**Background**

We build flatbed cutting tables for packaging, gasket and sign shops. Our customers cut soft board and foam right through, and cut self-adhesive film without cutting its backing. They now swap heads between these jobs. We need an oscillating tangential knife head with two tool stations, supplied with one oscillating knife and one kiss-cut tool. We will buy 300 sets a year.

**Goals**

- Each station carries a 5 kg tool, lifts it by itself through at least 80 mm at 150 mm/s, and turns it without limit at 800 rpm with 0.8 N m.
- The knife makes 18,000 strokes a minute of 1 mm, with a mean force of 53 N. It cuts sheet up to 10 mm thick without lifting it.
- The kiss-cut force can be set by hand from 5 to 20 N, and the depth can be limited.
- An operator changes a tool within a minute, without a spanner.
- Every lift and turn reports a reference position, and the operator can see the job's origin on the sheet.
- The knife's drive runs 2,000 hours before it is opened.

**Constraints**

- Our four servos drive the lifts and turns: 100 W, 3,000 rpm, 0.32 N m, peak 0.95; 40 mm flange, 30 mm pilot, M4 on 46 mm, 8 mm shaft. Power-off brakes are an option. No station may fall when power is cut.
- Tools have a 40 mm shank and two lugs 8 mm wide, 50 mm across the tips. Blades are 6 x 0.63 mm and 2 mm round.
- The gantry has M6 threads in two columns 35 mm apart, in rows 65 and then 55 mm apart, and two more 154 mm apart, 31 mm above the lowest row.
- Width at most 250 mm; reach from the gantry, with tools, at most 280 mm, cable bends aside; whole set at most 9 kg.
- Supply is 24 V DC, 100 W running and 10 A at peaks for the knife, and 5 V for small devices.
- Blade drag reaches 30 N. The air carries fibre dust.
- Build cost: 1,500 euros a set, without servos.

## Design

**Two stations side by side**

The loads are small, but they act far out. A 5 kg tool weighs 49 N, and I expect about 1.6 kg of carriage and holder and 0.5 kg of turning servo with it. Drag of 30 N acts at the blade's point, well below the slides. So stiffness and play matter more than strength.

One carriage for both tools would save a lift, but the idle tool would then come down with the working one. Each station gets its own column on a common back plate: two 12 mm rails 56 mm apart with a 12 x 4 ball screw between them. At 3,000 rpm the screw gives 200 mm/s, and 0.32 N m gives 2π x 0.32 x 0.9 / 0.004 = 450 N. A trapezoidal screw might hold the load by friction. But at 150 mm/s its nut rubs at about 1.2 m/s, and its wear goes straight into how deep the knife cuts.

A ball screw runs back, so the lift servos must have the optional brakes. Tool, carriage and turning servo weigh 70 N, and 70 x 0.004 / 2π is 0.04 N m at the brake. An extension spring helps, pulling 13 N at the top and about 45 N at the bottom. That balances a station with its knife a little below mid-stroke. It can't hold a tool at the top.

The tool's weight, some 80 mm ahead of the rails, and the drag, 109 mm below the blocks' middle, add up to about 8 N m with the carriage. Each of the two long blocks takes 4 N m, where about 36 is allowed. One block per rail is enough, and 170 mm rails give 100 mm of stroke.

The servo can't stand over the holder, because tools plug in from above. It stands beside it and drives by a toothed belt, which has less backlash than a pair of plain gears. The ratio has to lie between 2.5, for the torque, and 3.75, for the speed. I take 72 and 24 teeth: 1,000 rpm and 0.96 N m.

These servos set the width. From the middle plane outward come 3 mm of air, the 40 mm turning servo, 1 mm of air and the 42 mm lift bracket. The tool axes end up 138 mm apart. That 1 mm is tight, and a servo with a proud label or screw will touch, so we need its greatest width from the buyer.

**Holding the tool and knowing its angle**

A hollow sleeve with a 40 mm bore runs in two sealed 50 x 65 x 7 bearings, 42 mm apart. Drag at the knife's point loads the lower one with 95 N. Slots in the sleeve drive the tool's lugs. The slots are 8.2 mm wide and our lugs 7.9, so a tool can sit 0.36 degrees off either way, and clamping keeps it there. It has to be turned against the same side each time.

For clamping, a bayonet on a thread suits bare hands. The lugs drop through notches in two knurled rings onto a seat ring. A quarter turn at 1 mm pitch lowers the first ring by 0.25 mm onto the lugs, and the second jams it. A shim under the seat ring times that turn. A sprung pin holds the sleeve meanwhile.

Inductive switches on lift and turn look at steel screw heads, so dust does not matter to them. A cross-hair laser on the left housing shows the origin.

The housings could be die cast, but two hands at 300 a year each would need two dies, which the cost aim won't carry. I mill them from 6061, left and right as mirror images. A single 65 mm bore takes both bearings and is closed from below by a retainer. The sleeve and the other ring-shaped pieces are turned. Rails, screws, bearings and belts are bought.

**A turning blade under a motor that stands still**

If the knife's motor turned with the blade, its supply would need slip rings. Instead the crankcase swivels on the barrel in two 20 x 32 x 7 bearings. A forked ear on it slides over a 5 mm rod on the housing, so the barrel turns and the cable just hangs. The motor points forward: it and its gland reach 142 mm from the tool's axis, and sideways they would strike the other tool.

The motor gives 0.042 N m at 18,000 rpm, which is 79 W. On a 0.5 mm throw that is 84 N at mid-stroke, where it is least. Each turn moves the blade 2 mm in all, so the average is 2π x 0.042 / 0.002 = 132 N, where 53 N is asked. A rolling bearing on the crank pin suits the service interval better than a plain bush. The rod moves a crosshead whose bearing pair passes on the stroke and lets the blade shaft turn. I estimate a load of 125 N on that pair against 170 N allowed, still to be tested. A third bearing in the lid steadies the crank, so the crankcase's motor and lid seats are bored in line.

The 6 mm shaft is 42CrMo4, hardened and ground, in bronze bushes. A cross pin in the upper bush turns it with the barrel. A sprung foot with an acetal sole holds the sheet down. The foot gives way by 15 mm, and the point starts up to 2 mm inside the sole, so at least 13 mm of blade is left for cutting.

The driver board stands on a bent aluminium sheet that takes its heat to the crankcase and cover. Vents would let fibres reach the board, so the milled cover has none. A floor of 1.5 mm aluminium sheet lies between cover and crankcase and closes the cover from below. At the far end one long screw, with a spacer on it, holds the floor and the board's sheet to the cover. The motor's leads come up through a slot in the floor, which is filled with silicone.

**A light, steady press**

Film asks for a set force. The kiss blade floats on a plunger under a spring of about 1.15 N/mm. A knob moves through 20 mm and so sets 2 to 25 N at rest. A screwed nose limits the depth: the blade stands 2 mm proud of it, or 3.5 mm with the nose right back. The plunger runs in the same two kinds of bush as the knife's shaft.

**Leads, assembly and service**

Four switch leads and the laser's lead leave upward; those on the carriages are tied to the turning servo's bridge. The knife's 6 mm cable passes a gland, and a four-pole plug and socket come loose with the set, to be wired at the table.

Each housing gets its spindle first, then its carriage with blocks and nut, then shelf, bridge, belt and idler. The outer rails are tightened against shoulders on the plate. The inner ones are tightened only after the carriages have been run along them. Supports, brackets and springs follow. A belt is changed with the idler out and the bridge lifted: there is 2.75 mm beside the pulley's flange for a belt 2.4 mm thick. With the foot pushed up, a key reaches the blade's screw through a hole in it.

**Check against the brief**

- Payload 5 kg: met; it uses 70 N of the lift's 450 N and 4 of 36 N m in a block.
- Lift: met, 100 mm and 200 mm/s. Turn: met, 1,000 rpm and 0.96 N m before belt losses.
- Knife: 1 mm and 18,000 strokes are met. The 53 N is to be tested, because bush friction comes off the motor's 132 N.
- Sheet of 10 mm: the depth is met, 13 mm at the top of the stroke. Whether the sheet stays down is to be tested, because the foot's spring presses with only about 8 N. The blade's 53 N can outpull that, so unless the buyer's table sucks the sheet down, the foot needs a stronger spring.
- Kiss-cut force: met at the spring; about 4.4 N at the lowest setting with the blade pushed back 2 mm, and 25 N at the highest. What bush friction under drag does to it is to be tested. At 30 N of drag the bushes carry about 90 N, and 0.1 of that is 9 N; if film drags so hard, the plunger needs ball guides.
- Depth limit, reference positions and origin mark: met. The laser stands 54 mm beside and 46 mm behind the left tool's axis, so that offset has to be set.
- Tool change in a minute: to be tested. The rings have no detent at their open position, so the operator lines up the notches by eye.
- 2,000 hours: to be tested; I estimate 5,000 for the crank bearing. The bushes and the crosshead's pair are still to be reckoned.
- Power cut: met only with braked lift servos. The head has no brake of its own.
- Knife supply: missed at full load, where the motor takes 24 V x 4.2 A = 101 W before the board's losses. Cutting takes 53 N x 0.6 m/s = 32 W plus friction, so the board must cap the running draw at 100 W. That, and peaks to 10 A, are to be tested. The laser uses the 5 V.
- Fittings: met for servos, shanks, blades and gantry; the gantry slots allow 4 mm up or down. The rings suit lugs 2.5 mm high, which the buyer must confirm.
- Width: met, 222 mm over the tie mounts. Reach: met, 242 mm. Mass: 7.7 kg as reckoned, without the servos. With four of 0.5 kg it is 9.7 kg, which misses the 9 kg; if the buyer counts them, 0.7 kg must come off, and more for brakes.
- Dust: the driver board is closed in; its heat there, and the dust elsewhere, are to be tested. The blocks and nuts have wipers, but there are no bellows. Fibres can smoulder on a warm board that carries 10 A, so the cover is closed all round, underside included. That keeps heat in as well: its 0.02 m² of skin sheds about 0.2 W per kelvin, so every 5 W of loss warms it by 25 K. Before release the board must pass a heat test in it.
- Cost: not costed; quotes against the 1,500 euros are needed before release. Milling from bar and plate, shared bushes and bought slides serve it.

design.py (build123d, millimetres) builds the pieces and their assembly, and ends with product, the parts list, where each made piece names the folder of its shop programs. Its other words: bodies: what moves as one, the first standing still; joins: how the copies of a body hold; joints: a tree, each at 0 in the pose drawn; stops: copies that meet at the end of a range; loops: pins that close a linkage; couples: gears, screws, belts and cables; springs: their two ends; cables: drawn only; order: each copy with the way it comes from, and how far; show: about six seconds of the product at work; beside: lies by the product; part_of: the larger machine; yearly: how many are made in a year; spec: the ratings, loads, sizes and flows of such a product; drives: what moves each axis; tools: tool points with their payload. Part 1 of 4:

FILE: design.py
"""Two-station tangential knife head with an oscillating knife and a kiss-cut tool.

Pieces are drawn as they stand in service: X across, Y toward the gantry, Z up the rails."""

import math

from build123d import *


RIGHT, LEFT, BACK, FRONT, UP, DOWN = (1, 0, 0), (-1, 0, 0), (0, 1, 0), (0, -1, 0), (0, 0, 1), (0, 0, -1)
SIDES = (-1, 1)

# Fits and fasteners
LEAD_IN, RUN, PRESS = 0.5, 0.04, 0.04
TIGHT, SNUG = 0.02, 0.01  # seats of pressed pins and of pressed bearings are this much under size
K5, H5 = 0.005, 0.005  # shafts are this much over size in pressed bearings, and this much under in clamped ones
PILOT_PLAY = 0.02  # spigots and tongues that locate a piece are this much under size
TOOL_PLAY = 0.09  # before the hard coats of tool and sleeve, which take two thirds of it
SHIM, PRELOAD_SHIM, TIMING_SHIM = 0.2, 0.1, 0.3  # nominal, each is picked at fitting
PITCH = {2.5: 0.45, 3: 0.5, 4: 0.7, 5: 0.8}
CLEARANCE = {2.5: 2.9, 3: 3.4, 4: 4.5, 5: 5.3}
COUNTERBORE = {3: 6, 4: 7.5}
CAP_HEAD = {3: 5.5, 4: 7, 5: 8.5}
HEX_KEY = {2.5: 2, 3: 2.5, 4: 3, 5: 4}

# Back plate: origin at the middle of its lower back edge
PLATE_W, PLATE_H, PLATE_T, PLATE_EAR_H = 214, 170, 12, 215
LAND_W, LAND_H = 14, 1
DATUM_W, DATUM_H = 3, 2.5  # a shoulder locates each outer rail, and two tongues set its ball screw parallel to it
SUPPORT_TONGUE, BRACKET_TONGUE = (8, 8, 24), (20, 175, PLATE_EAR_H)  # width, from, to
GANTRY_SLOTS = [(17.5, 20), (17.5, 85), (17.5, 140), (77, 51)]  # for ISO 4762 M6
SLOT_W, SLOT_RECESS_W, SLOT_RECESS_DEPTH, SLOT_TRAVEL = 6.6, 11, 6.5, 8

# MGN12 rails with MGN12H blocks
RAIL_W, RAIL_H, RAIL_L, RAIL_GAUGE, RAIL_WEB = 12, 8, 170, 56, 3.5
RAIL_HOLES = [10 + 25 * k for k in range(7)]
BLOCK_W, BLOCK_L, BLOCK_TOP, BLOCK_GAP, BLOCK_HOLES, BLOCK_THREAD_L = 27, 45.4, 13, 3, 20, 3.5

# Lift column: origin on the ball screw's axis, level with the plate's lower edge
SCREW_X, SCREW_OUT, SCREW_D, SCREW_LEAD, STROKE = 65, 37, 12, 4, 100
PLATE_Y = SCREW_OUT - PLATE_T
RAIL_XS = [s * SCREW_X + k * RAIL_GAUGE / 2 for s in SIDES for k in SIDES]
FOOT_BEARING, THRUST_BEARING = (8, 16, 5), (8, 19, 6)  # bore, outside, width
SUPPORT_W, SUPPORT_H, SUPPORT_NOSE, SUPPORT_FOOT_H, SUPPORT_FOOT_T = 28, 14.5, 10.5, 24.5, 7.5
SUPPORT_SCREW_GRIP, SUPPORT_GROOVE = 3.5, DATUM_H + 0.3
SUPPORT_SCREWS = [(s * 9.6, PLATE_Y - SUPPORT_SCREW_GRIP, 19.5) for s in SIDES]
BRACKET_Z, BRACKET_W, BRACKET_H = 171, 42, 59
WINDOW_W, WINDOW_Z0, WINDOW_Z1 = 26, 14, 50
LEAD_WAY = 6.5  # depth of the channel that takes the tongue and the lift switch's lead
BRACKET_SCREWS = [(s * 15, PLATE_Y, z) for s in SIDES for z in (9, 34)]
BRACKET_SCREW_GRIP = 7
BRACKET_FRONT_HOLES = [(-17, -BRACKET_W / 2, z) for z in (26.5, 46.5)]
SERVO_PILOT, SERVO_PILOT_DEPTH, SERVO_PCD, SERVO_SHAFT = 30, 3, 46, 8  # 40 mm servo flange, M4
CAP_D, CAP_T, CAP_PCD = 34, 3.5, 25
SCREW_SPACER_H, COUPLING_Z, COUPLING_D, COUPLING_L = 3, 191, 20, 25
THRUST_TOP = BRACKET_Z + 2 * THRUST_BEARING[2]
POST_T, POST_Y0, POST_Y1, POST_Z0, POST_Z1 = 8, -14, 4, 15, 75  # heights from the bracket's underside
POST_SCREWS = [(-2, 22), (-2, 41.5)]
SPRING_PIN_Y, SPRING_PIN_Z, SPRING_PIN_REACH, SPRING_PIN_NECK = -9, 70, 6.5, 3
LIFT_SWITCH_Z, LIFT_SWITCH_L, LIFT_SWITCH_T, LIFT_SWITCH_HOLE = 137, 23, 7.4, 15
LIFT_SWITCH_X = 9  # outward, so that a driver passes the ball screw

# Station: origin on the tool axis in the housing's underside, +X outward
TOOL_X, TOOL_OUT, STATION_Z = 69, 100, 95
NUT_X, NUT_Y = SCREW_X - TOOL_X, TOOL_OUT - SCREW_OUT
HOUSING_W, HOUSING_H, HOUSING_R, HOUSING_BACK = 76, 59, 7, 76
HALF = HOUSING_W / 2
LEDGE_X, LEDGE_Y, LEDGE_H, LIP_H = -46.5, 38.5, 51, 4
NOTCH_W, NOTCH_Y = SUPPORT_W + 0.6, NUT_Y - SUPPORT_NOSE - 1
NOTCH_H = SUPPORT_H + STROKE - STATION_Z
CARRIAGE_FRONT, CARRIAGE_BACK = 60, TOOL_OUT - PLATE_T - LAND_H - BLOCK_TOP
SEAT_W, SEAT_Y, RIB_Y, RIB_Z = 46, 46, 78, 30  # the ball nut's seat
SEAT_PLAY, SEAT_ROOM_R, SEAT_GAP_W, SEAT_GAP_Y = 0.5, 6.5, 18, 70
BLOCK_Z, BLOCK_SCREW_GRIP = 28, 5
BLOCK_DATUM = NUT_X + (RAIL_GAUGE - BLOCK_W) / 2  # the outer block bears on the rib's side
BLOCK_SCREWS = [(NUT_X + r * RAIL_GAUGE / 2 + i * BLOCK_HOLES / 2, CARRIAGE_BACK - BLOCK_SCREW_GRIP, BLOCK_Z + k * BLOCK_HOLES / 2)
                for r in SIDES for i in SIDES for k in SIDES]
NUT_D, NUT_L, NUT_FLANGE_D, NUT_FLANGE_T, NUT_FLATS, NUT_PCD = 24, 28, 40, 6, 25, 32  # SFK1204
NUT_HOLE_ANGLES, NUT_SCREW_GRIP = (30, 150, 210, 330), 2.5  # the flange's counterbores keep the heads under the belt
BACK_SCREWS = [(NUT_X + s * 27.5, CARRIAGE_FRONT, 55) for s in SIDES]
SIDE_SCREWS, SIDE_SCREW_GRIP = [(NUT_X - SEAT_W / 2, 51, z) for z in (24, 44)], 14
DOWEL, DOWEL_D, DOWEL_L = (29, 65), 4, 10
LIFT_TARGET = (NUT_X + LIFT_SWITCH_X, RIB_Y, 46)  # a flat steel screw head, which passes 0.6 from the switch
SLEEVE_BEARING, SLEEVE_BEARING_ZS = (50, 65, 7), (7, 49)  # 6810
BORE_TOP = SLEEVE_BEARING_ZS[1] + SLEEVE_BEARING[2]
INNER_SHOULDER, OUTER_SHOULDER = 54, 61
RETAINER_D, RETAINER_T, RETAINER_SCREW, RETAINER_LOBE, RETAINER_PLAY = 72, 4, 26, 5.5, 0.2
RETAINER_SCREWS = [(i * RETAINER_SCREW, k * RETAINER_SCREW, 0) for i in SIDES for k in SIDES]
ACCESSORY_HOLES = [(i * 32, k * 32, 0) for i in SIDES for k in SIDES]
TOOL_D, SLEEVE_TAIL, SLEEVE_H, SLEEVE_THREAD, SLEEVE_PITCH = 40, 45, 90.5, 48, 1  # tool seat 40 H7
SLEEVE_ANGLE = {-1: 125, 1: 30}  # where the lug slots stand
SPACER_D, SPACER_Z = 55, SLEEVE_BEARING_ZS[0] + SLEEVE_BEARING[2]
HOME_Z, HOME_ANGLE, HOME_SEAT_R, HOME_L = 44, 147, 42, 16
HOME_D, HOME_PITCH, HOME_RECESS = 5, 0.5, 12  # the recess takes a 7 mm box spanner
TARGET_H, HOME_GAP = 2, 0.5  # set one turn back from touching the target, which the switch sees from 1.2
HOME_FACE_R = SPACER_D / 2 + TARGET_H + HOME_GAP
BELT_PITCH, BELT_W, BELT_Z, BELT_BACK, PITCH_LINE = 3, 10, 60, 1.2, 0.38  # HTD 3M
LARGE_TEETH, SMALL_TEETH = 72, 24
GROOVE_R, GROOVE_DEPTH, GROOVE_FLARE, TOOTH_TIP_R = 0.9, 1.25, 8, 0.3  # HTD 3M groove
LARGE_D, SMALL_D = (round(n * BELT_PITCH / math.pi - 2 * PITCH_LINE, 1) for n in (LARGE_TEETH, SMALL_TEETH))
TEETH_Z0, TEETH_Z1, PULLEY_TOP, PULLEY_SCREW_Z, PULLEY_FLAT_R = 59.6, 71, 73.5, 65, 24.5
RING_D, TOOL_SEAT_Z, LOCK_RING_H, SPANNER_HOLES = 56, 80, 4, 6
LUG_W, LUG_H, LUG_SPAN = 8, 2.5, 50
LUG_SLOT_W, LUG_SLOT_LEAD, LUG_LEAD, LOCK_NOTCH_W = 8.2, 1, 0.6, 14  # a tool finds its slots from 4 degrees off
MARK_D, MARK_DEPTH = 3, 0.6  # the seat ring's index mark stands under a slot
LOCK_TURN = 90  # a quarter turn brings the rings down on the lugs; the shim under the seat ring times it
SEAT_RING_Z = PULLEY_TOP + TIMING_SHIM
LOCK_RING_Z = TOOL_SEAT_Z + LUG_H + SLEEVE_PITCH * LOCK_TURN / 360
SHELF_X, SHELF_STEP_X, SHELF_Y0, SHELF_STEP_Y, SHELF_Y1 = -66, -58, 5, 32.5, 68.5
SHELF_SCREWS, SHELF_SCREW_GRIP = [(-HALF, y, 55) for y in (23, 39.5)], 14
BRIDGE_W, BRIDGE_H, BRIDGE_T, BRIDGE_LEG = 40, 27, 9, 7
PINION, PINION_BEARING = (SHELF_X + BRIDGE_W / 2, 55.5), (15, 24, 5)  # 6802
BELT_WAY_D = 30.5  # the bridge's leg is hollowed to this, so that the belt slips over the small pulley's flange
BRIDGE_SCREW_X, BRIDGE_SCREW_PITCH, BRIDGE_SCREW_GRIP, BRIDGE_TRAVEL = -62, 16, 4.5, 2
BRIDGE_SCREWS = [(BRIDGE_SCREW_X, PINION[1] + s * BRIDGE_SCREW_PITCH / 2, HOUSING_H) for s in SIDES]
TIE_Y, TIE_Z = 71.5, 66  # hole for the tie that relieves the leads
IDLER, IDLER_BEARING, IDLER_THROW, IDLER_HEX, IDLER_H = (-47.5, 16), (10, 19, 5), 1, 12, 17
IDLER_HEX_Z = BELT_Z - HOUSING_H + 2 * IDLER_BEARING[2] + 1
IDLER_SCREW = (IDLER[0], IDLER[1] + IDLER_THROW)
IDLER_SHIM_BORE = IDLER_BEARING[0] + 0.1  # the middle of its band, D12
STOP_Z, STOP_D, STOP_OUT, STOP_TRAVEL, STOP_POCKET_D, STOP_POCKET = 28, 5, 16.5, 3.5, 7.2, 3.5
BOSS_D, BOSS_H, BOSS_FLANGE_D, BOSS_FLANGE_T, BOSS_SCREW, BOSS_ROOM = 10, 8, 25, 2.5, 8.6, 6.5
STOP_COLLAR_Z = 5
ROD, ROD_D, ROD_L, ROD_SEAT = (28, 27), 5, 78, 12
LIFT_SPRING = (NUT_X + BRACKET_W / 2 + POST_T + SPRING_PIN_REACH, NUT_Y + SPRING_PIN_Y)
SPRING_WELL_D, SPRING_WELL_Z, ANCHOR_Z = 9.5, 2, 6
ANCHOR_D, ANCHOR_L, ANCHOR_SHANK = 3, 16, 12  # DIN 427: the hook bears on the plain shank
ANCHOR_MOUTH, ANCHOR_RELIEF = (HALF, LIFT_SPRING[1], ANCHOR_Z), ANCHOR_SHANK + 0.5  # behind this, 2 d of thread run through
TIE_MOUNT = (HALF, 27, 43)
LASER, LASER_D, LASER_Z, LASER_L = (-54, 46), 12, -8, 39
LASER_CLAMP_W, LASER_CLAMP_H, LASER_SLIT = 15, 24, 1
LASER_SCREWS = [(LEDGE_X, 55.5, z) for z in (7, 16)]

# Both tools: origin on the axis, level with the underside of the lugs
LUG_FLOOR_R, LUG_T, LUG_Z0, LUG_Z1, LUG_SCREW_Z = 16, 3.5, -6, 18.5, 14.5
LUG_PLAY = 0.1  # a lug is this much narrower than its milled slot, and seats on the floor
SHAFT_D, SHAFT_THREAD_L, KEY_PIN_D, KEY_PIN_L = 6, 6.5, 2.5, 14
BUSH_D, BUSH_L, BUSH_FLANGE_D, BUSH_FLANGE_T, KEY_HEAD_H, KEY_SLOT_DEPTH = 12, 14, 16, 2, 7, 5.5
BUSH_KEY_D, BUSH_KEY_Z, BUSH_KEY_R, KEYWAY_R, BUSH_LEAD = 3, -3.5, 4.3, 4, 4  # the key that clocks a key bush to the lugs

# Oscillating knife: +X toward the motor
BARREL_TOP, BARREL_END, SPRING_SEAT_END, FOOT_GUIDE_END, NOSE_END = 18.5, -81, -87, -120, -138
SPRING_SEAT_D, FOOT_BORE, NOSE_D = 36.1, 34, 28
PLUG_D, PLUG_Z, SWIVEL_ROOM_D, KEY_BUSH_Z, LOW_BUSH_Z, NOSE_BORE = 26, 9, 22, -31.5, -107, 16.5
BARREL_SLOT_END, BUSH_SCREW_Z, BUSH_SCREW_L = -27, KEY_BUSH_Z + BUSH_KEY_Z, 12
FELT_Z, FELT_H = LOW_BUSH_Z + BUSH_L, 6  # oils the lower bush
OIL_HOLE_ANGLE, OIL_HOLE_ZS = -25, (-1, 7)
COLLAR_D, COLLAR_Z = 45, 11
COLLAR_SCREW_ANGLES = [a + k * 22 for a in (0, 180) for k in SIDES]
CASE_W, NECK_D, NECK_Z, CASE_Z0, CASE_Z1, CRANK_Z = 40, 44, 19.2, 27, 75, 53
CASE_HALF = CASE_W / 2
BARREL_BEARING, BARREL_BEARING_Z, CASE_BORE = (20, 32, 7), 22, 26  # 6804
BARREL_BEARING_TOP = BARREL_BEARING_Z + 2 * BARREL_BEARING[2]
JOURNAL_NUT_Z, JOURNAL_NUT_D, JOURNAL_NUT_H, JOURNAL_BORE = BARREL_BEARING_TOP, 25, 4, 14
JOURNAL_NUT_SLOT, PLUG_BORE, PLUG_BORE_TOP = 1.2, 19, 17
CASE_SEAT_TOP = BARREL_BEARING_TOP + PRELOAD_SHIM + SHIM
NECK_LIP_D, NECK_SCREW_PCD, NECK_SCREW_ANGLES = 28.5, 37.5, (25, 155, 205, 335)
CHAMBER_W, CHAMBER_X, CRANK_HOLE, END_CAP_H = 24, 14, 20, 4
LID_W, LID_T, LID_PILOT, LID_SPIGOT = 35, 2.5, 30, 2  # its spigot sets the crank's outer bearing in line with the motor
LID_PILOT_FLOOR = LID_T + LID_SPIGOT + 0.5 - CASE_HALF
LID_SCREWS = [(i * 14, k * 14) for i in SIDES for k in SIDES]
EAR_HOLE_X, EAR_HOLE_ZS = 12, (32, 48)
EAR_X0, EAR_X1, EAR_T, EAR_H, EAR_GRIP, EAR_RECESS, EAR_TRAVEL = -32, 3, 11, 26, 7.6, 8.5, 2
CASE_FACE_HOLES = [(CASE_HALF, s * 16.5, 70) for s in SIDES]
FLANGE_D, FLANGE_T = 40, 8
FLANGE_SPIGOT = 4
MOTOR_D, MOTOR_L, MOTOR_PCD, MOTOR_PILOT, MOTOR_SHAFT, MOTOR_NOSE, MOTOR_TAIL = 36, 65, 28, 14, 5, 20, 12
MOTOR_RPM, MOTOR_TORQUE, MOTOR_PEAK = 18000, 0.042, 0.1  # N m
MOTOR_X = CASE_HALF + FLANGE_T
THROW, CRANK_BEARING, LID_BEARING = 0.5, (6, 17, 6), (4, 13, 5)  # 606 and 624
CRANK_SPACER_T, CRANK_NUT_H, WAVE_ROOM, WAVE_H = 1, 2, 0.6, 0.8
CRANK_PIN_END = 0.2 - CRANK_BEARING[2] / 2
LID_BEARING_X = -CRANK_BEARING[2] / 2 - CRANK_SPACER_T - LID_BEARING[2]
CRANK_END, CRANK_THREAD_END = LID_BEARING_X - CRANK_NUT_H - 1, LID_BEARING_X + 1
LID_RELIEF_D, LID_RELIEF_Z, GREASE_WAY_D = 10, 6.5, 3
HUB_D, HUB_X0, HUB_X1, HUB_FLAT, HUB_SCREW_X = 16, 5, 19, 5.6, 12.5
WRIST_Z, WRIST_D, WRIST_L, WRIST_BUSH_D = 4, 5, 14, 8
CONROD_L, CONROD_T = CRANK_Z + THROW - WRIST_Z, CRANK_BEARING[2]
BIG_END_WALL, BIG_END_LIP, BIG_END_GRIP = 2, 1, 0.02  # still tight when 60 K warmer
SWIVEL_BEARING, SWIVEL_Z, SWIVEL_D, SWIVEL_THREAD, CLEVIS_D = (5, 16, 5), -20, 20.5, 18, 15  # 625
SWIVEL_TOP, SHAFT_SHOULDER = SWIVEL_Z + 2 * SWIVEL_BEARING[2], SWIVEL_Z - 1
FORK_FLOOR, FORK_TOP, FORK_PLAY, CLEVIS_ROOM_D, CLEVIS_ROOM = -6.5, 5, 1, 13, 4.5
KEY_PIN_Z, SHAFT_END, SHAFT_FLAT = -26.5, -128, 2
CLAMP_X, CLAMP_Y, CLAMP_R, CLAMP_JAW, CLAMP_JAW_TOP = (-4.5, 7), (-4.5, 6), 4, -2.5, SHAFT_END - 1
CLAMP_TOP, CLAMP_END, CLAMP_SCREW_Z, BLADE_SCREW_Z = -120, -139, -124, -133.5
BLADE_W, BLADE_T, BLADE_L, BLADE_BACK = 6, 0.63, 32, -0.5  # the point, on its back, lies by the turning axis
BLADE_SLOT_W, BLADE_SLOT_T, BLADE_SCREW_X = BLADE_W + 0.2, 2.7, BLADE_BACK + BLADE_W / 2
FOOT_D, FOOT_TOP, FOOT_SHOULDER, FOOT_END, SOLE_END = 39.8, -102, -118, -153.5, -162
FOOT_TRAVEL = SPRING_SEAT_END - FOOT_TOP
FOOT_GROOVES, FOOT_GROOVE_D, FOOT_GROOVE_DEPTH = [-129.5 - 3.1 * k for k in range(5)], 3, 0.6
FOOT_PIN_Z, SOLE_SCREW_Z = -122.5, -150
FOOT_SLOTS = [(3.6, 13.4), (2.1, 11.5)]  # width and floor: room for the guide pin's thread, then the track of its point
LINER_TOP, LINER_BORE, SOLE_HOLE = -135.5, NOSE_D + 0.15, 14  # the sole runs on the barrel's nose
FOOT_KEY_HOLE = (BLADE_SCREW_X, FOOT_D / 2, BLADE_SCREW_Z - THROW - FOOT_TRAVEL)  # with the foot pushed up, a key reaches the blade's screw
COVER_L, COVER_H, COVER_WALL, COVER_RADII, COVER_EDGE = 140, 45, 2.5, (15, 24), 2
COVER_END = COVER_L - CASE_HALF
CAVITY_X, CAVITY_STEPS = 11.5, [(COVER_END - COVER_WALL, 22), (113, 33), (101, 42)]  # how far, how deep
RECESS_X0, RECESS_X1, RECESS_Z0, RECESS_Z1, RECESS_DEPTH = -14, 9, 3, 35, 8
COVER_SCREWS = [(x, s * 15.7) for x in (-7.5, 2.5) for s in SIDES]
FLOOR_T, LEAD_SLOT = 1.5, (86, 95, -10, -1)  # the floor closes the cover from below; the motor's leads pass its slot
GLAND_Z, GLAND_THREAD, GLAND_BORE = 11, 12, 6.5
CARRIER_T, CARRIER_R, CARRIER_X0, CARRIER_X1, CARRIER_Y0, CARRIER_Y1, CARRIER_H = 1.5, 1.5, 13, 86, -14, 16.5, 38
CARRIER_WALL_X, CARRIER_WINDOW = 18, (30, 74, 12, 32, 3)
CARRIER_SCREWS = [(16.5, s * 8.5) for s in SIDES]
TAB_X0, TAB_X1, TAB_Y, TAB_Z, ARM_Z = 102.5, 110.5, 3, CAVITY_STEPS[1][1], 8  # the carrier's far end is screwed to the cover
TAB_SCREW = ((TAB_X0 + TAB_X1) / 2, 8, TAB_Z)
BOARD_L, BOARD_W, BOARD_T, BOARD_X, BOARD_Z, STANDOFF_L, STANDOFF_HOLE = 78, 32, 1.6, 20, 5.5, 6, 4.2
BOARD_HOLES = [(x, y) for x in (4, 61) for y in (4, 28)]
SUPPLY_HEADER, PHASE_HEADER, HALL_HEADER = (71.8, 23), (71.8, 7.4), (50, 4)  # keyed headers on the board
BOARD_Y = CARRIER_Y1 - STANDOFF_L

# Kiss-cut tool
KISS_TOP, KISS_END, KISS_BORE, KISS_SLOT = 37, -108, 15, (-14, 23)
KNOB_D, KNOB_Z0, KNOB_Z1, KNOB_STEM, KNOB_END, KNOB_THREAD = 25, 57, 70, 14.8, 2, 16
KNOB_TURNS = KNOB_Z0 - KISS_TOP  # at 1 mm a turn, until its head meets the body
KNOB_THREAD_Z, KISS_THREAD_END, O_RING_Z, KNOB_RELIEF_D, KNOB_RELIEF_Z = (29.5, 37), 8, 5, 6.5, 42
GUIDE_FLANGE_END, GUIDE_NECK_END, GUIDE_END, GUIDE_TOP = -113, -122.5, -140, -90
GUIDE_SPIGOT, GUIDE_SPIGOT_TOP, GUIDE_HEAD_D = 24, -96, 20
GUIDE_SCREW, GUIDE_SCREW_SINK = (0, TOOL_D / 2, -101), 0.6  # holds the guide and clocks it to the lugs
DEPTH_THREAD, DEPTH_THREAD_TOP, DEPTH_NECK = 18, -132, 16.6
KISS_ROOM_TOP, NOSE_FLOOR = GUIDE_TOP + KEY_HEAD_H + 5, -153
GUIDE_FLATS, GUIDE_FLATS_TOP, OIL_SCREW = 22, GUIDE_FLANGE_END - 1, (-12.5, 0, -118)
KISS_NOSE = [(25, -124), (25, -135.5), (22, -135.5), (22, -153.5), (10.5, -159), (10.5, -170.5)]
NOSE_BACK_OFF = 360 * (GUIDE_NECK_END - KISS_NOSE[0][1])  # degrees, at 1 mm a turn
THUMB_Z, THUMB_D, THUMB_T, THUMB_L = -128, 12, 4.5, 6
PLUNGER_TOP, PLUNGER_END, PLUNGER_TRAVEL, TAIL_D, TAIL_TOP, SPRING_WASHER_T = -76, -158, 3, 5, 80, 0.8
PLUNGER_PIN_Z = GUIDE_TOP + KEY_HEAD_H - KEY_SLOT_DEPTH + KEY_PIN_D / 2
CLIP_T = 0.7
CLIP_Z = GUIDE_END - BUSH_FLANGE_T - PLUNGER_TRAVEL - CLIP_T
# The blade floats on its spring, 2 proud of the nose or 3.5 with the nose screwed back; the nose only limits the depth.
NEEDLE_D, NEEDLE_Z, NEEDLE_L, NEEDLE_FLAT, NEEDLE_SCREW_Z = 2, -147.5, 25, 0.7, -150

# Springs: wire, outside, active coils, free length, fitted length
# The lift spring is wound with 8 N of initial tension and pulls 13 to 45 N, the station's weight at mid-stroke.
LIFT_COIL = (1.1, 9, 96, 120, BRACKET_Z + SPRING_PIN_Z - SPRING_PIN_NECK / 2 - STATION_Z - ANCHOR_Z - ANCHOR_D / 2)
STOP_COIL = (0.5, 6.6, 4, 12, STOP_COLLAR_Z + STOP_POCKET)
FOOT_COIL = (1.5, 39.4, 5, 75, BARREL_END - FOOT_SHOULDER)
KISS_COIL = (1.2, 9, 38, 79, KNOB_END - PLUNGER_TOP - SPRING_WASHER_T)


# ---------------------------------------------------------------- features

def polar(r, angle, z=0):
    return (r * math.cos(math.radians(angle)), r * math.sin(math.radians(angle)), z)


def moved(points, way, by=1):
    return [tuple(Vector(p) + Vector(way) * by) for p in points]


def facing(point, way=UP):
    """A place whose Z points the given way; its X is the X of the frame, or its Z where that can't be."""
    across = RIGHT if abs(way[0]) < 1e-9 else UP
    return Location(Plane(point, x_dir=across, z_dir=way))


def bolt_circle(d, z=0, centre=(0, 0), angles=(45, 135, 225, 315)):
    return moved([polar(d / 2, a, z) for a in angles], centre)


def span(u0, u1, v0, v1, r=0, mode=Mode.ADD):
    """A rectangle in the open sketch, by its limits."""
    with Locations(((u0 + u1) / 2, (v0 + v1) / 2)):
        if r:
            RectangleRounded(abs(u1 - u0), abs(v1 - v0), r, mode=mode)
        else:
            Rectangle(abs(u1 - u0), abs(v1 - v0), mode=mode)


def slab(x0, x1, y0, y1, z0, z1, mode=Mode.ADD):
    with Locations(((x0 + x1) / 2, (y0 + y1) / 2, (z0 + z1) / 2)):
        Box(abs(x1 - x0), abs(y1 - y0), abs(z1 - z0), mode=mode)


def corners(sketch, *points):
    return [sketch.vertices().sort_by_distance((*p, 0))[0] for p in points]


def front_view(y):
    """A sketch plane of X and Z at that Y; it extrudes toward the front."""
    return Plane.XZ.offset(-y)


def half_section(*rows):
    """Half of a turned piece: (diameter, z) at each corner; a third number is its chamfer, or if negative its radius."""
    with BuildSketch(Plane.XZ) as section:
        Polygon(*[(d / 2, z) for d, z, *_ in rows], align=None)
        for d, z, *edge in rows:
            if edge and edge[0] > 0:
                chamfer(corners(section, (d / 2, z)), edge[0])
            elif edge:
                fillet(corners(section, (d / 2, z)), -edge[0])
    return section.sketch


def ring_section(bore, outside, z0, z1, edge=0):
    broken = (edge,) if edge else ()
    return half_section((bore, z0, *broken), (outside, z0, *broken), (outside, z1, *broken), (bore, z1, *broken))


def nut_section(thread_d, outside, height):
    return half_section((thread_d, 0), (outside, 0, 0.3), (outside, height, 0.3), (thread_d, height))


def drill(mouths, way, d, depth, lead_in=0):
    """Holes into a face that looks the given way."""
    down = (Align.CENTER, Align.CENTER, Align.MAX)
    with Locations(*[facing(p, way) for p in mouths]):
        Cylinder(d / 2, depth, align=down, mode=Mode.SUBTRACT)
        if lead_in:
            Cone(d / 2, d / 2 + lead_in, lead_in, align=down, mode=Mode.SUBTRACT)


def tap(mouths, way, d, depth):
    """Blind threads, with the core hole two pitches deeper."""
    drill(mouths, way, d, depth)
    drill(mouths, way, d - PITCH[d], depth + 2 * PITCH[d])


def counterbore(seats, way, d, grip, above):
    """Holes for cap screws whose heads bear at the given points."""
    drill(seats, way, CLEARANCE[d], grip)
    drill(moved(seats, way, above), way, COUNTERBORE[d], above)


def countersink(mouths, way, d, depth):
    """Holes for ISO 10642 screws."""
    drill(mouths, way, CLEARANCE[d], depth, (2.24 * d - CLEARANCE[d]) / 2)


def hexagon(flats, z0, z1, mode=Mode.ADD):
    with BuildSketch(Plane.XY.offset(z0)) as outline:
        RegularPolygon(flats / 2, 6, major_radius=False)
    extrude(outline.sketch, z1 - z0, mode=mode)


def wrapped(wheels):
    """The face inside a band led anticlockwise round wheels (centre, radius); a negative radius bears on its back."""
    runs = []
    for (a, ra), (b, rb) in zip(wheels, wheels[1:] + wheels[:1]):
        line = Vector(b) - Vector(a)
        out = math.degrees(math.atan2(line.Y, line.X) - math.acos((ra - rb) / line.length))
        runs.append((Vector(a) + polar(ra, out), Vector(b) + polar(rb, out)))
    with BuildSketch() as inside:
        with BuildLine():
            for (start, end), (following, _) in zip(runs, runs[1:] + runs[:1]):
                Line(start, end)
                TangentArc(end, following, tangent=end - start)
        make_face()
    return inside.sketch


def retainer_outline(play=0):
    wheels = []
    for angle in range(0, 360, 90):
        wheels += [((0, 0), RETAINER_D / 2 + play), (polar(RETAINER_SCREW * math.sqrt(2), angle + 45), RETAINER_LOBE + play)]
    return wrapped(wheels)


def belt_teeth(d, teeth, bore, z0, z1):
    """A pulley's rim: each groove has a round root, flared flanks and rounded tips."""
    root, flank = d / 2 - GROOVE_DEPTH + GROOVE_R, 2
    groove = wrapped([((root, 0), GROOVE_R), ((root + flank, 0), GROOVE_R + flank * math.sin(math.radians(GROOVE_FLARE)))])
    with BuildSketch(Plane.XY.offset(z0).rotated((0, 0, 180 / teeth))) as rim:
        Circle(d / 2)
        with PolarLocations(0, teeth):
            add(groove, mode=Mode.SUBTRACT)
        fillet([v for v in rim.vertices() if math.hypot(v.X, v.Y) > d / 2 - 0.01], TOOTH_TIP_R)
        Circle(bore / 2, mode=Mode.SUBTRACT)
    extrude(rim.sketch, z1 - z0, dir=UP)


# ---------------------------------------------------------------- back plate and lift columns

def make_back_plate():
    slots = [(s * x, z) for s in SIDES for x, z in GANTRY_SLOTS]
    with BuildPart() as plate:
        with BuildSketch(front_view(0)) as outline:
            span(-PLATE_W / 2, PLATE_W / 2, 0, PLATE_H)
            chamfer(outline.vertices(), 2)
            for s in SIDES:  # ears under the motor brackets
                ear = (s * SCREW_X - BRACKET_W / 2, s * SCREW_X + BRACKET_W / 2)
                span(*ear, PLATE_H, PLATE_EAR_H)
                fillet(corners(outline, *[(x, PLATE_H) for x in ear]), 7)
        extrude(amount=PLATE_T)
        for x in RAIL_XS:
            slab(x - LAND_W / 2, x + LAND_W / 2, -PLATE_T - LAND_H, -PLATE_T, 0, RAIL_L)
        for s in SIDES:
            shoulder = SCREW_X + (RAIL_GAUGE - RAIL_W) / 2
            slab(s * (shoulder - DATUM_W), s * shoulder, -PLATE_T - DATUM_H, -PLATE_T, 0, RAIL_L)
            for width, z0, z1 in (SUPPORT_TONGUE, BRACKET_TONGUE):
                half = (width - PILOT_PLAY) / 2
                slab(s * SCREW_X - half, s * SCREW_X + half, -PLATE_T - DATUM_H, -PLATE_T, z0, z1)
        with BuildSketch(front_view(0)):
            with Locations(*slots):
                SlotCenterToCenter(SLOT_TRAVEL, SLOT_W, rotation=90)
        extrude(amount=PLATE_T, mode=Mode.SUBTRACT)
        with BuildSketch(front_view(-PLATE_T)):
            with Locations(*slots):
                SlotCenterToCenter(SLOT_TRAVEL, SLOT_RECESS_W, rotation=90)
        extrude(amount=-SLOT_RECESS_DEPTH, mode=Mode.SUBTRACT)
        tap([(x, -PLATE_T - LAND_H, z) for x in RAIL_XS for z in RAIL_HOLES], FRONT, 3, 8)
        for s in SIDES:
            axis = (s * SCREW_X, -SCREW_OUT, 0)
            tap(moved(moved(SUPPORT_SCREWS, axis), BACK, SUPPORT_SCREW_GRIP), FRONT, 4, 9.5)
            tap(moved([(s * LIFT_SWITCH_X, PLATE_Y, LIFT_SWITCH_Z + LIFT_SWITCH_HOLE)], axis), FRONT, 3, 8)
            seats = moved(BRACKET_SCREWS, (s * SCREW_X, BRACKET_SCREW_GRIP - SCREW_OUT, BRACKET_Z))
            counterbore(seats, BACK, 4, BRACKET_SCREW_GRIP, PLATE_T)
    return plate.part


def make_lower_support():
    (_, seat_d, seat_h), (tongue_w, tongue_z, _) = FOOT_BEARING, SUPPORT_TONGUE
    with BuildPart() as support:
        with BuildSketch() as plan:
            span(-SUPPORT_W / 2, SUPPORT_W / 2, -SUPPORT_NOSE, PLATE_Y)
            fillet(plan.vertices().group_by(Axis.Y)[0], 3)
        extrude(amount=SUPPORT_H)
        slab(-SUPPORT_W / 2, SUPPORT_W / 2, PLATE_Y - SUPPORT_FOOT_T, PLATE_Y, SUPPORT_H, SUPPORT_FOOT_H)
        drill([(0, 0, SUPPORT_H)], UP, seat_d - SNUG, seat_h, LEAD_IN)
        drill([(0, 0, SUPPORT_H)], UP, seat_d - 2, SUPPORT_H)
        counterbore(SUPPORT_SCREWS, FRONT, 4, SUPPORT_SCREW_GRIP, SUPPORT_FOOT_T)
        with BuildSketch(front_view(PLATE_Y)):  # for the plate's tongue
            span(-tongue_w / 2, tongue_w / 2, tongue_z - 4, SUPPORT_FOOT_H + 4, 3.5)
        extrude(amount=SUPPORT_GROOVE, mode=Mode.SUBTRACT)
    return support.part


def make_motor_bracket():
    _, seat_d, width = THRUST_BEARING
    half = BRACKET_W / 2
    with BuildPart() as bracket:
        slab(-half, half, -half, PLATE_Y, 0, BRACKET_H)
        with BuildSketch(front_view(WINDOW_W / 2)):
            span(-WINDOW_W / 2, WINDOW_W / 2, WINDOW_Z0, WINDOW_Z1, 4.5)
        extrude(amount=WINDOW_W / 2 + half, mode=Mode.SUBTRACT)
        slab(-BRACKET_TONGUE[0] / 2, BRACKET_TONGUE[0] / 2, PLATE_Y - LEAD_WAY, PLATE_Y, 0, BRACKET_H, Mode.SUBTRACT)
        drill([(0, 0, 0)], DOWN, seat_d, 2 * width + SHIM, LEAD_IN)
        drill([(0, 0, 0)], DOWN, seat_d - 3, WINDOW_Z0)
        drill([(0, 0, BRACKET_H)], UP, SERVO_PILOT, SERVO_PILOT_DEPTH, LEAD_IN)
        drill([(0, 0, BRACKET_H)], UP, COUPLING_D + 4, BRACKET_H - WINDOW_Z1 + 5)
        tap(bolt_circle(SERVO_PCD, BRACKET_H), UP, 4, 7)
        tap(bolt_circle(CAP_PCD), DOWN, 3, 8)
        tap(BRACKET_SCREWS, BACK, 4, 8.5)
        tap(BRACKET_FRONT_HOLES, FRONT, 4, 7)
        drill([(half, y, z) for y, z in POST_SCREWS], RIGHT, 4, BRACKET_W)
    return bracket.part


def make_bearing_cap():
    """Clamps the thrust pair; its nose is the lift's upper stop."""
    nose = STATION_Z + LEDGE_H + NUT_FLANGE_T - BRACKET_Z
    with BuildPart() as cap:
        revolve(half_section((13, nose, 0.3), (16.5, nose, 0.3), (16.5, -CAP_T), (CAP_D, -CAP_T, LEAD_IN), (CAP_D, 0, LEAD_IN), (13, 0, 1.5)), Axis.Z)
        countersink(bolt_circle(CAP_PCD, -CAP_T), DOWN, 3, CAP_T)
    return cap.part


def make_screw_spacer():
    with BuildPart() as spacer:
        revolve(ring_section(8.1, 11.4, 0, SCREW_SPACER_H, 0.3), Axis.Z)
    return spacer.part


def make_spring_post():
    """Countersunk from both faces, so that it serves either column."""
    with BuildPart() as post:
        slab(-POST_T / 2, POST_T / 2, POST_Y0, POST_Y1, POST_Z0, POST_Z1)
        for s in SIDES:
            countersink([(s * POST_T / 2, y, z) for y, z in POST_SCREWS], (s, 0, 0), 4, POST_T)
        drill([(POST_T / 2, SPRING_PIN_Y, SPRING_PIN_Z)], RIGHT, 4, POST_T)
    return post.part


def make_spring_pin():
    neck0, neck1 = (SPRING_PIN_REACH + s * (LIFT_COIL[1] / 2 + 0.2) for s in SIDES)
    with BuildPart() as pin:
        revolve(half_section((0, -7), (4, -7, LEAD_IN), (4, -1.5), (3, -1.5), (3, 0), (6, 0), (6, neck0), (SPRING_PIN_NECK, neck0),
                             (SPRING_PIN_NECK, neck1), (6, neck1), (6, neck1 + 1.2, 0.3), (0, neck1 + 1.2)), Axis.Z)
    return pin.part


# ---------------------------------------------------------------- carriages and holders

def make_carriage(hand=1):
    with BuildPart() as carriage:
        with BuildSketch(front_view(CARRIAGE_BACK)):
            span(LEDGE_X, HALF, LIP_H, LEDGE_H)
            span(-HALF, NUT_X - SEAT_W / 2, LEDGE_H, HOUSING_H)
            span(NUT_X + SEAT_W / 2, HALF, LEDGE_H, HOUSING_H)
        extrude(amount=CARRIAGE_BACK - CARRIAGE_FRONT)
        slab(NUT_X - SEAT_W / 2, NUT_X + SEAT_W / 2, SEAT_Y, CARRIAGE_FRONT, LIP_H, LEDGE_H)
        slab(NUT_X - NOTCH_W / 2, NUT_X, CARRIAGE_BACK, RIB_Y, RIB_Z, LEDGE_H)
        slab(NUT_X, BLOCK_DATUM, CARRIAGE_BACK, RIB_Y, NOTCH_H, LEDGE_H)
        with BuildSketch(front_view(CARRIAGE_BACK)):  # passes over the lower support, and stops on it
            span(NUT_X - NOTCH_W / 2, NUT_X + NOTCH_W / 2, 0, NOTCH_H)
        extrude(amount=CARRIAGE_BACK - SEAT_Y, mode=Mode.SUBTRACT)
        with BuildSketch(front_view(RIB_Y)):  # opens the bore where it runs out below the rib
            span(NUT_X - SEAT_GAP_W / 2, NUT_X + SEAT_GAP_W / 2, 0, RIB_Z, 3.5)
        extrude(amount=RIB_Y - SEAT_GAP_Y, mode=Mode.SUBTRACT)
        drill([(NUT_X, NUT_Y, LEDGE_H)], UP, NUT_D, LEDGE_H - NOTCH_H, LEAD_IN)
        tap(bolt_circle(NUT_PCD, LEDGE_H, (NUT_X, NUT_Y), NUT_HOLE_ANGLES), UP, 3, 7)
        counterbore(BLOCK_SCREWS, FRONT, 3, BLOCK_SCREW_GRIP, CARRIAGE_BACK - SEAT_Y)
        drill(BACK_SCREWS, FRONT, CLEARANCE[4], CARRIAGE_BACK - CARRIAGE_FRONT)
        tap(SIDE_SCREWS, LEFT, 4, 7.1)
        drill([(*DOWEL, LIP_H)], DOWN, DOWEL_D, DOWEL_L - 1, 0.3)
        drill([LIFT_TARGET], BACK, 3, RIB_Y - NUT_Y)
        if hand < 0:
            mirror(about=Plane.YZ, mode=Mode.REPLACE)
    return carriage.part


def make_right_carriage():
    return make_carriage(1)


def make_left_carriage():
    return make_carriage(-1)


def make_housing(hand=1):
    home_way = polar(1, HOME_ANGLE)
    with BuildPart() as housing:
        with BuildSketch() as plan:
            span(-HALF, HALF, -HALF, HOUSING_BACK)
            span(LEDGE_X, -HALF, LEDGE_Y, HOUSING_BACK)
            fillet(corners(plan, (-HALF, -HALF), (HALF, -HALF)), HOUSING_R)
            fillet(corners(plan, (-HALF, LEDGE_Y)), 3)
        extrude(amount=HOUSING_H)
        slab(LEDGE_X, -HALF, 0, HOUSING_BACK, LEDGE_H, HOUSING_H, Mode.SUBTRACT)
        # room for the carriage above the lip
        slab(LEDGE_X, HALF, CARRIAGE_FRONT, HOUSING_BACK, LIP_H, HOUSING_H, Mode.SUBTRACT)
        with BuildSketch(Plane.XY.offset(LIP_H)):
            span(NUT_X - SEAT_W / 2, NUT_X + SEAT_W / 2 + SEAT_PLAY, SEAT_Y - SEAT_ROOM_R, HOUSING_BACK, SEAT_ROOM_R)
        extrude(amount=HOUSING_H, mode=Mode.SUBTRACT)
        with BuildSketch():
            span(NUT_X - NOTCH_W / 2, NUT_X + NOTCH_W / 2, NOTCH_Y, HOUSING_BACK + 5, 3.5)
        extrude(amount=LIP_H, mode=Mode.SUBTRACT)
        # the sleeve's bore
        extrude(retainer_outline(RETAINER_PLAY), RETAINER_T, dir=UP, mode=Mode.SUBTRACT)
        drill([(0, 0, RETAINER_T)], DOWN, SLEEVE_BEARING[1], BORE_TOP - RETAINER_T, LEAD_IN)
        drill([(0, 0, HOUSING_H)], UP, OUTER_SHOULDER, HOUSING_H - BORE_TOP)
        tap(moved(RETAINER_SCREWS, UP, RETAINER_T), DOWN, 4, 9.5)
        tap(ACCESSORY_HOLES, DOWN, 3, 6)
        drill([(*DOWEL, 0)], DOWN, DOWEL_D, LIP_H, LEAD_IN)
        # top and back
        drill([(*ROD, HOUSING_H)], UP, ROD_D - TIGHT, ROD_SEAT + 0.5, 0.3)
        drill([(*LIFT_SPRING, HOUSING_H)], UP, SPRING_WELL_D, HOUSING_H - SPRING_WELL_Z, LEAD_IN)
        tap(BACK_SCREWS, BACK, 4, 7.5)
        # inner side
        counterbore(moved(SIDE_SCREWS, LEFT, SIDE_SCREW_GRIP), LEFT, 4, SIDE_SCREW_GRIP, 6)
        tap(SHELF_SCREWS, LEFT, 3, 7)
        tap(LASER_SCREWS, LEFT, 3, 6)
        drill([(-HALF, 0, STOP_Z)], LEFT, STOP_POCKET_D, STOP_POCKET)
        drill([(-HALF, 0, STOP_Z)], LEFT, STOP_D + 0.1, HALF)
        drill([(-HALF, 0, STOP_Z + s * BOSS_SCREW) for s in SIDES], LEFT, 2.5, HALF)
        drill([polar(HOME_SEAT_R + HOME_RECESS, HOME_ANGLE, HOME_Z)], home_way, HOME_RECESS, HOME_RECESS)
        drill([polar(HOME_SEAT_R, HOME_ANGLE, HOME_Z)], home_way, HOME_D, HOME_SEAT_R)
        # outer side
        drill([ANCHOR_MOUTH], RIGHT, ANCHOR_D, HALF)
        drill([ANCHOR_MOUTH], RIGHT, CLEARANCE[ANCHOR_D], ANCHOR_RELIEF)
        tap([TIE_MOUNT], RIGHT, 4, 7)
        if hand < 0:
            mirror(about=Plane.YZ, mode=Mode.REPLACE)
    return housing.part


def make_right_housing():
    return make_housing(1)


def make_left_housing():
    return make_housing(-1)


def make_retainer():
    with BuildPart() as retainer:
        extrude(retainer_outline(), RETAINER_T, dir=UP)
        spigot_d, top = SLEEVE_BEARING[1] - 0.1, SLEEVE_BEARING_ZS[0] - SHIM
        revolve(half_section((OUTER_SHOULDER, RETAINER_T), (spigot_d, RETAINER_T), (spigot_d, top, 0.3), (OUTER_SHOULDER, top)), Axis.Z)
        drill([(0, 0, 0)], DOWN, SLEEVE_TAIL + 1, RETAINER_T)
        countersink(RETAINER_SCREWS, DOWN, 4, RETAINER_T)
    return retainer.part


def make_sleeve():
    seat_d, flange_z, relief_z = SLEEVE_BEARING[0], RETAINER_T + 0.5, PULLEY_TOP - 2.5
    with BuildPart() as sleeve:
        revolve(half_section((TOOL_D, 0, LEAD_IN), (SLEEVE_TAIL, 0, LEAD_IN), (SLEEVE_TAIL, flange_z), (INNER_SHOULDER, flange_z, 0.3),
                             (INNER_SHOULDER, SLEEVE_BEARING_ZS[0]), (seat_d, SLEEVE_BEARING_ZS[0]), (seat_d, relief_z, LEAD_IN),
                             (SLEEVE_THREAD - 1.5, relief_z), (SLEEVE_THREAD - 1.5, relief_z + 2), (SLEEVE_THREAD, relief_z + 2),
                             (SLEEVE_THREAD, SLEEVE_H, 0.7), (TOOL_D, SLEEVE_H, 1)), Axis.Z)
        with BuildSketch(Plane.YZ):
            flank = [(LUG_SLOT_W / 2, TOOL_SEAT_Z - 0.5), (LUG_SLOT_W / 2, SLEEVE_H - LUG_SLOT_LEAD), (LUG_SLOT_W / 2 + LUG_SLOT_LEAD, SLEEVE_H)]
            Polygon(*flank, *[(-y, z) for y, z in flank[::-1]], align=None)
        extrude(amount=HALF, both=True, mode=Mode.SUBTRACT)
        slab(-HALF, HALF, PULLEY_FLAT_R, HALF, PULLEY_SCREW_Z - 3.5, PULLEY_SCREW_Z + 3.5, Mode.SUBTRACT)
        drill([(0, seat_d / 2, HOME_Z)], BACK, CLEARANCE[3], 2.5)  # the home target's tip keys the spacer here
    return sleeve.part


def make_index_spacer():
    """Spaces the sleeve's bearings, takes the stop pin and carries the home target."""
    with BuildPart() as spacer:
        revolve(ring_section(SLEEVE_BEARING[0] + 0.1, SPACER_D, 0, SLEEVE_BEARING_ZS[1] - SPACER_Z, 0.3), Axis.Z)
        for angle in range(0, 360, 90):
            drill([polar(SPACER_D / 2, angle, STOP_Z - SPACER_Z)], polar(1, angle), STOP_D + 0.3, 5)
        drill([(0, SPACER_D / 2, HOME_Z - SPACER_Z)], BACK, 3, 5)
    return spacer.part


def make_large_pulley():
    bore, z0, z1, top = SLEEVE_BEARING[0] + 0.05, TEETH_Z0 - BORE_TOP, TEETH_Z1 - BORE_TOP, PULLEY_TOP - BORE_TOP
    with BuildPart() as pulley:
        revolve(half_section((bore, 0, 0.3), (INNER_SHOULDER, 0), (INNER_SHOULDER, z0), (LARGE_D - 4, z0),
                             (LARGE_D - 4, top, 1), (bore, top, 0.3)), Axis.Z)
        belt_teeth(LARGE_D, LARGE_TEETH, LARGE_D - 4, z0, z1)
        drill([(0, LARGE_D / 2, PULLEY_SCREW_Z - BORE_TOP)], BACK, 4, 12)
    return pulley.part


def make_seat_ring():
    """Knurled nut that clamps bearings, spacer and pulley; the tool's lugs rest on it."""
    height = TOOL_SEAT_Z - SEAT_RING_Z
    with BuildPart() as ring:
        revolve(nut_section(SLEEVE_THREAD, RING_D, height), Axis.Z)
        drill([(-RING_D / 2, 0, height / 2)], LEFT, MARK_D, MARK_DEPTH)
    return ring.part

def make_lock_ring():
    """Knurled nut. The lugs pass its notches; a quarter turn clamps them, and the second ring jams the first."""
    with BuildPart() as ring:
        revolve(nut_section(SLEEVE_THREAD, RING_D, LOCK_RING_H), Axis.Z)
        with BuildSketch():
            RectangleRounded(LUG_SPAN + 1, LOCK_NOTCH_W, 1.6)
        extrude(amount=LOCK_RING_H, mode=Mode.SUBTRACT)
        for k in range(SPANNER_HOLES):
            angle = (k + 0.5) * 360 / SPANNER_HOLES
            drill([polar(RING_D / 2, angle, LOCK_RING_H / 2)], polar(1, angle), 2, 2.2)
    return ring.part


def make_shelf(hand=1):
    """The bridge slides in its slots to take up the belt; the idler then sets the tension."""
    with BuildPart() as shelf:
        with BuildSketch(Plane.XY.offset(LEDGE_H)) as plan:
            span(SHELF_X, -HALF, SHELF_STEP_Y, SHELF_Y1)
            span(SHELF_STEP_X, -HALF, SHELF_Y0, SHELF_STEP_Y)
            fillet(corners(plan, (SHELF_X, SHELF_STEP_Y), (SHELF_STEP_X, SHELF_Y0)), 3)
            fillet(corners(plan, (SHELF_STEP_X, SHELF_STEP_Y)), 4.5)
        extrude(amount=HOUSING_H - LEDGE_H)
        counterbore(moved(SHELF_SCREWS, LEFT, SHELF_SCREW_GRIP), LEFT, 3, SHELF_SCREW_GRIP, 15)
        with BuildSketch(Plane.XY.offset(LEDGE_H)):
            with Locations(*[p[:2] for p in BRIDGE_SCREWS]):
                SlotCenterToCenter(BRIDGE_TRAVEL, CLEARANCE[3], rotation=90)
        extrude(amount=HOUSING_H - LEDGE_H, mode=Mode.SUBTRACT)
        with BuildSketch(Plane.XY.offset(LEDGE_H)):
            with Locations((BRIDGE_SCREW_X, PINION[1])):
                SlotCenterToCenter(BRIDGE_SCREW_PITCH + BRIDGE_TRAVEL, COUNTERBORE[3], rotation=90)
        extrude(amount=HOUSING_H - LEDGE_H - BRIDGE_SCREW_GRIP, mode=Mode.SUBTRACT)
        drill([(*IDLER_SCREW, HOUSING_H)], UP, 5, HOUSING_H - LEDGE_H)
        if hand < 0:
            mirror(about=Plane.YZ, mode=Mode.REPLACE)
    return shelf.part


def make_right_shelf():
    return make_shelf(1)


def make_left_shelf():
    return make_shelf(-1)


def make_bridge(hand=1):
    """Carries the small pulley and seats the turning servo; about their axis."""
    half, (_, seat_d, width) = BRIDGE_W / 2, PINION_BEARING
    with BuildPart() as bridge:
        with BuildSketch(front_view(half)):
            span(-half, half, BRIDGE_H - BRIDGE_T, BRIDGE_H)
            span(-half, BRIDGE_LEG - half, 0, BRIDGE_H)
        extrude(amount=BRIDGE_W)
        drill([(0, 0, 0)], DOWN, BELT_WAY_D, BRIDGE_H - BRIDGE_T)
        drill([(0, 0, BRIDGE_H)], UP, SERVO_PILOT, SERVO_PILOT_DEPTH, LEAD_IN)
        drill([(0, 0, BRIDGE_H)], UP, seat_d - 2, BRIDGE_T)
        drill([(0, 0, BRIDGE_H - SERVO_PILOT_DEPTH)], UP, seat_d - SNUG, width, 0.3)
        tap(bolt_circle(SERVO_PCD, BRIDGE_H), UP, 4, 6)
        tap(moved(BRIDGE_SCREWS, (*PINION, HOUSING_H), -1), DOWN, 3, 9)
        drill([(-half, TIE_Y - PINION[1], TIE_Z - HOUSING_H)], LEFT, 3, BRIDGE_LEG)
        if hand < 0:
            mirror(about=Plane.YZ, mode=Mode.REPLACE)
    return bridge.part


def make_right_bridge():
    return make_bridge(1)


def make_left_bridge():
    return make_bridge(-1)


def make_idler_eccentric():
    """Its two bearings are pressed on up to the shoulder; its tip then finds the shim on the shelf."""
    seat_d, shoulder = IDLER_BEARING[0] + K5, IDLER_HEX_Z - 1
    with BuildPart() as eccentric:
        revolve(half_section((0, 0), (seat_d, 0, LEAD_IN), (seat_d, shoulder), (IDLER_HEX - 0.2, shoulder),
                             (IDLER_HEX - 0.2, IDLER_HEX_Z), (0, IDLER_HEX_Z)), Axis.Z)
        hexagon(IDLER_HEX, IDLER_HEX_Z, IDLER_H)
        drill([(0, IDLER_THROW, IDLER_H)], UP, CLEARANCE[5], IDLER_H)
    return eccentric.part


def make_stop_boss():
    with BuildPart() as boss:
        revolve(half_section((STOP_POCKET_D, 0), (BOSS_FLANGE_D, 0), (BOSS_FLANGE_D, BOSS_FLANGE_T, 0.3), (BOSS_D, BOSS_FLANGE_T),
                             (BOSS_D, BOSS_H, -1.5), (STOP_D, BOSS_H), (STOP_D, BOSS_ROOM), (STOP_POCKET_D, BOSS_ROOM)), Axis.Z)
        countersink([(s * BOSS_SCREW, 0, BOSS_FLANGE_T) for s in SIDES], UP, 2.5, BOSS_FLANGE_T)
    return boss.part


def make_stop_pin():
    d, collar, tip = STOP_D - 0.1, STOP_POCKET_D - 0.3, SLEEVE_BEARING[0] / 2 + STOP_TRAVEL - HALF
    with BuildPart() as pin:
        revolve(half_section((0, tip), (d, tip, LEAD_IN), (d, STOP_COLLAR_Z), (collar, STOP_COLLAR_Z), (collar, BOSS_ROOM),
                             (d, BOSS_ROOM), (d, STOP_OUT, -1.5), (0, STOP_OUT)), Axis.Z)
    return pin.part


def make_laser_clamp():
    """Its two fixing screws cross the slit and draw it shut on the laser."""
    half, back = LASER_CLAMP_W / 2, CARRIAGE_FRONT - LASER[1]
    with BuildPart() as clamp:
        slab(-half, half, LEDGE_Y - LASER[1], back, 0, LASER_CLAMP_H)
        drill([(0, 0, LASER_CLAMP_H)], UP, LASER_D, LASER_CLAMP_H, 0.3)
        slab(-LASER_SLIT / 2, LASER_SLIT / 2, 0, back, 0, LASER_CLAMP_H, Mode.SUBTRACT)
        drill([(half, y - LASER[1], z) for _, y, z in LASER_SCREWS], RIGHT, CLEARANCE[3], LASER_CLAMP_W)
        drill([(half, y - LASER[1], z) for _, y, z in LASER_SCREWS], RIGHT, COUNTERBORE[3], 4)
    return clamp.part


# ---------------------------------------------------------------- pieces of both tools

def lug_slots(z0, z1):
    for s in SIDES:
        with BuildSketch(Plane.YZ.offset(s * LUG_FLOOR_R)) as slot:
            span(-LUG_W / 2, LUG_W / 2, z0, z1, 3.5)
        extrude(slot.sketch, s * TOOL_D / 2, mode=Mode.SUBTRACT)


def lug(hole):
    half = (LUG_W - LUG_PLAY) / 2
    with BuildPart() as bar:
        slab(0, LUG_T, -half, half, LUG_Z0, LUG_Z1)
        with BuildSketch(Plane.YZ) as nose:
            span(-half, half, 0, LUG_H)
            chamfer(nose.vertices().group_by(Axis.Y)[0], LUG_LEAD)
        extrude(amount=LUG_SPAN / 2 - LUG_FLOOR_R)
        hole([(LUG_T, 0, LUG_SCREW_Z)])
    return bar.part


def make_knife_lug():
    return lug(lambda mouth: drill(mouth, RIGHT, CLEARANCE[3], LUG_T))


def make_kiss_lug():
    return lug(lambda mouth: countersink(mouth, RIGHT, 3, LUG_T))


def bush_section(head, *lower_end):
    return half_section((SHAFT_D, -BUSH_L, 0.3), *lower_end, (BUSH_D + PRESS, 0), (BUSH_FLANGE_D, 0),
                        (BUSH_FLANGE_D, head, 0.3), (SHAFT_D, head, 0.3))


def make_guide_bush():
    with BuildPart() as bush:
        revolve(bush_section(BUSH_FLANGE_T, (BUSH_D + PRESS, -BUSH_L, LEAD_IN)), Axis.Z)
    return bush.part


def make_key_bush():
    """The shaft's cross pin slides in its slot, so the blade turns with the barrel. Its slack end finds the key before the press begins."""
    slot, keyway, lead_top = (KEY_PIN_D + RUN) / 2, (BUSH_KEY_D + RUN) / 2, BUSH_LEAD - BUSH_L
    with BuildPart() as bush:
        revolve(bush_section(KEY_HEAD_H, (BUSH_D - RUN, -BUSH_L, LEAD_IN), (BUSH_D - RUN, lead_top), (BUSH_D + PRESS, lead_top + LEAD_IN)), Axis.Z)
        slab(-slot, slot, -BUSH_FLANGE_D, BUSH_FLANGE_D, KEY_HEAD_H - KEY_SLOT_DEPTH, KEY_HEAD_H, Mode.SUBTRACT)
        with BuildSketch(front_view(-KEYWAY_R)):
            span(-keyway, keyway, -BUSH_L - BUSH_KEY_D, BUSH_KEY_Z + keyway + 0.5, 1.4)
        extrude(amount=BUSH_D, mode=Mode.SUBTRACT)
    return bush.part
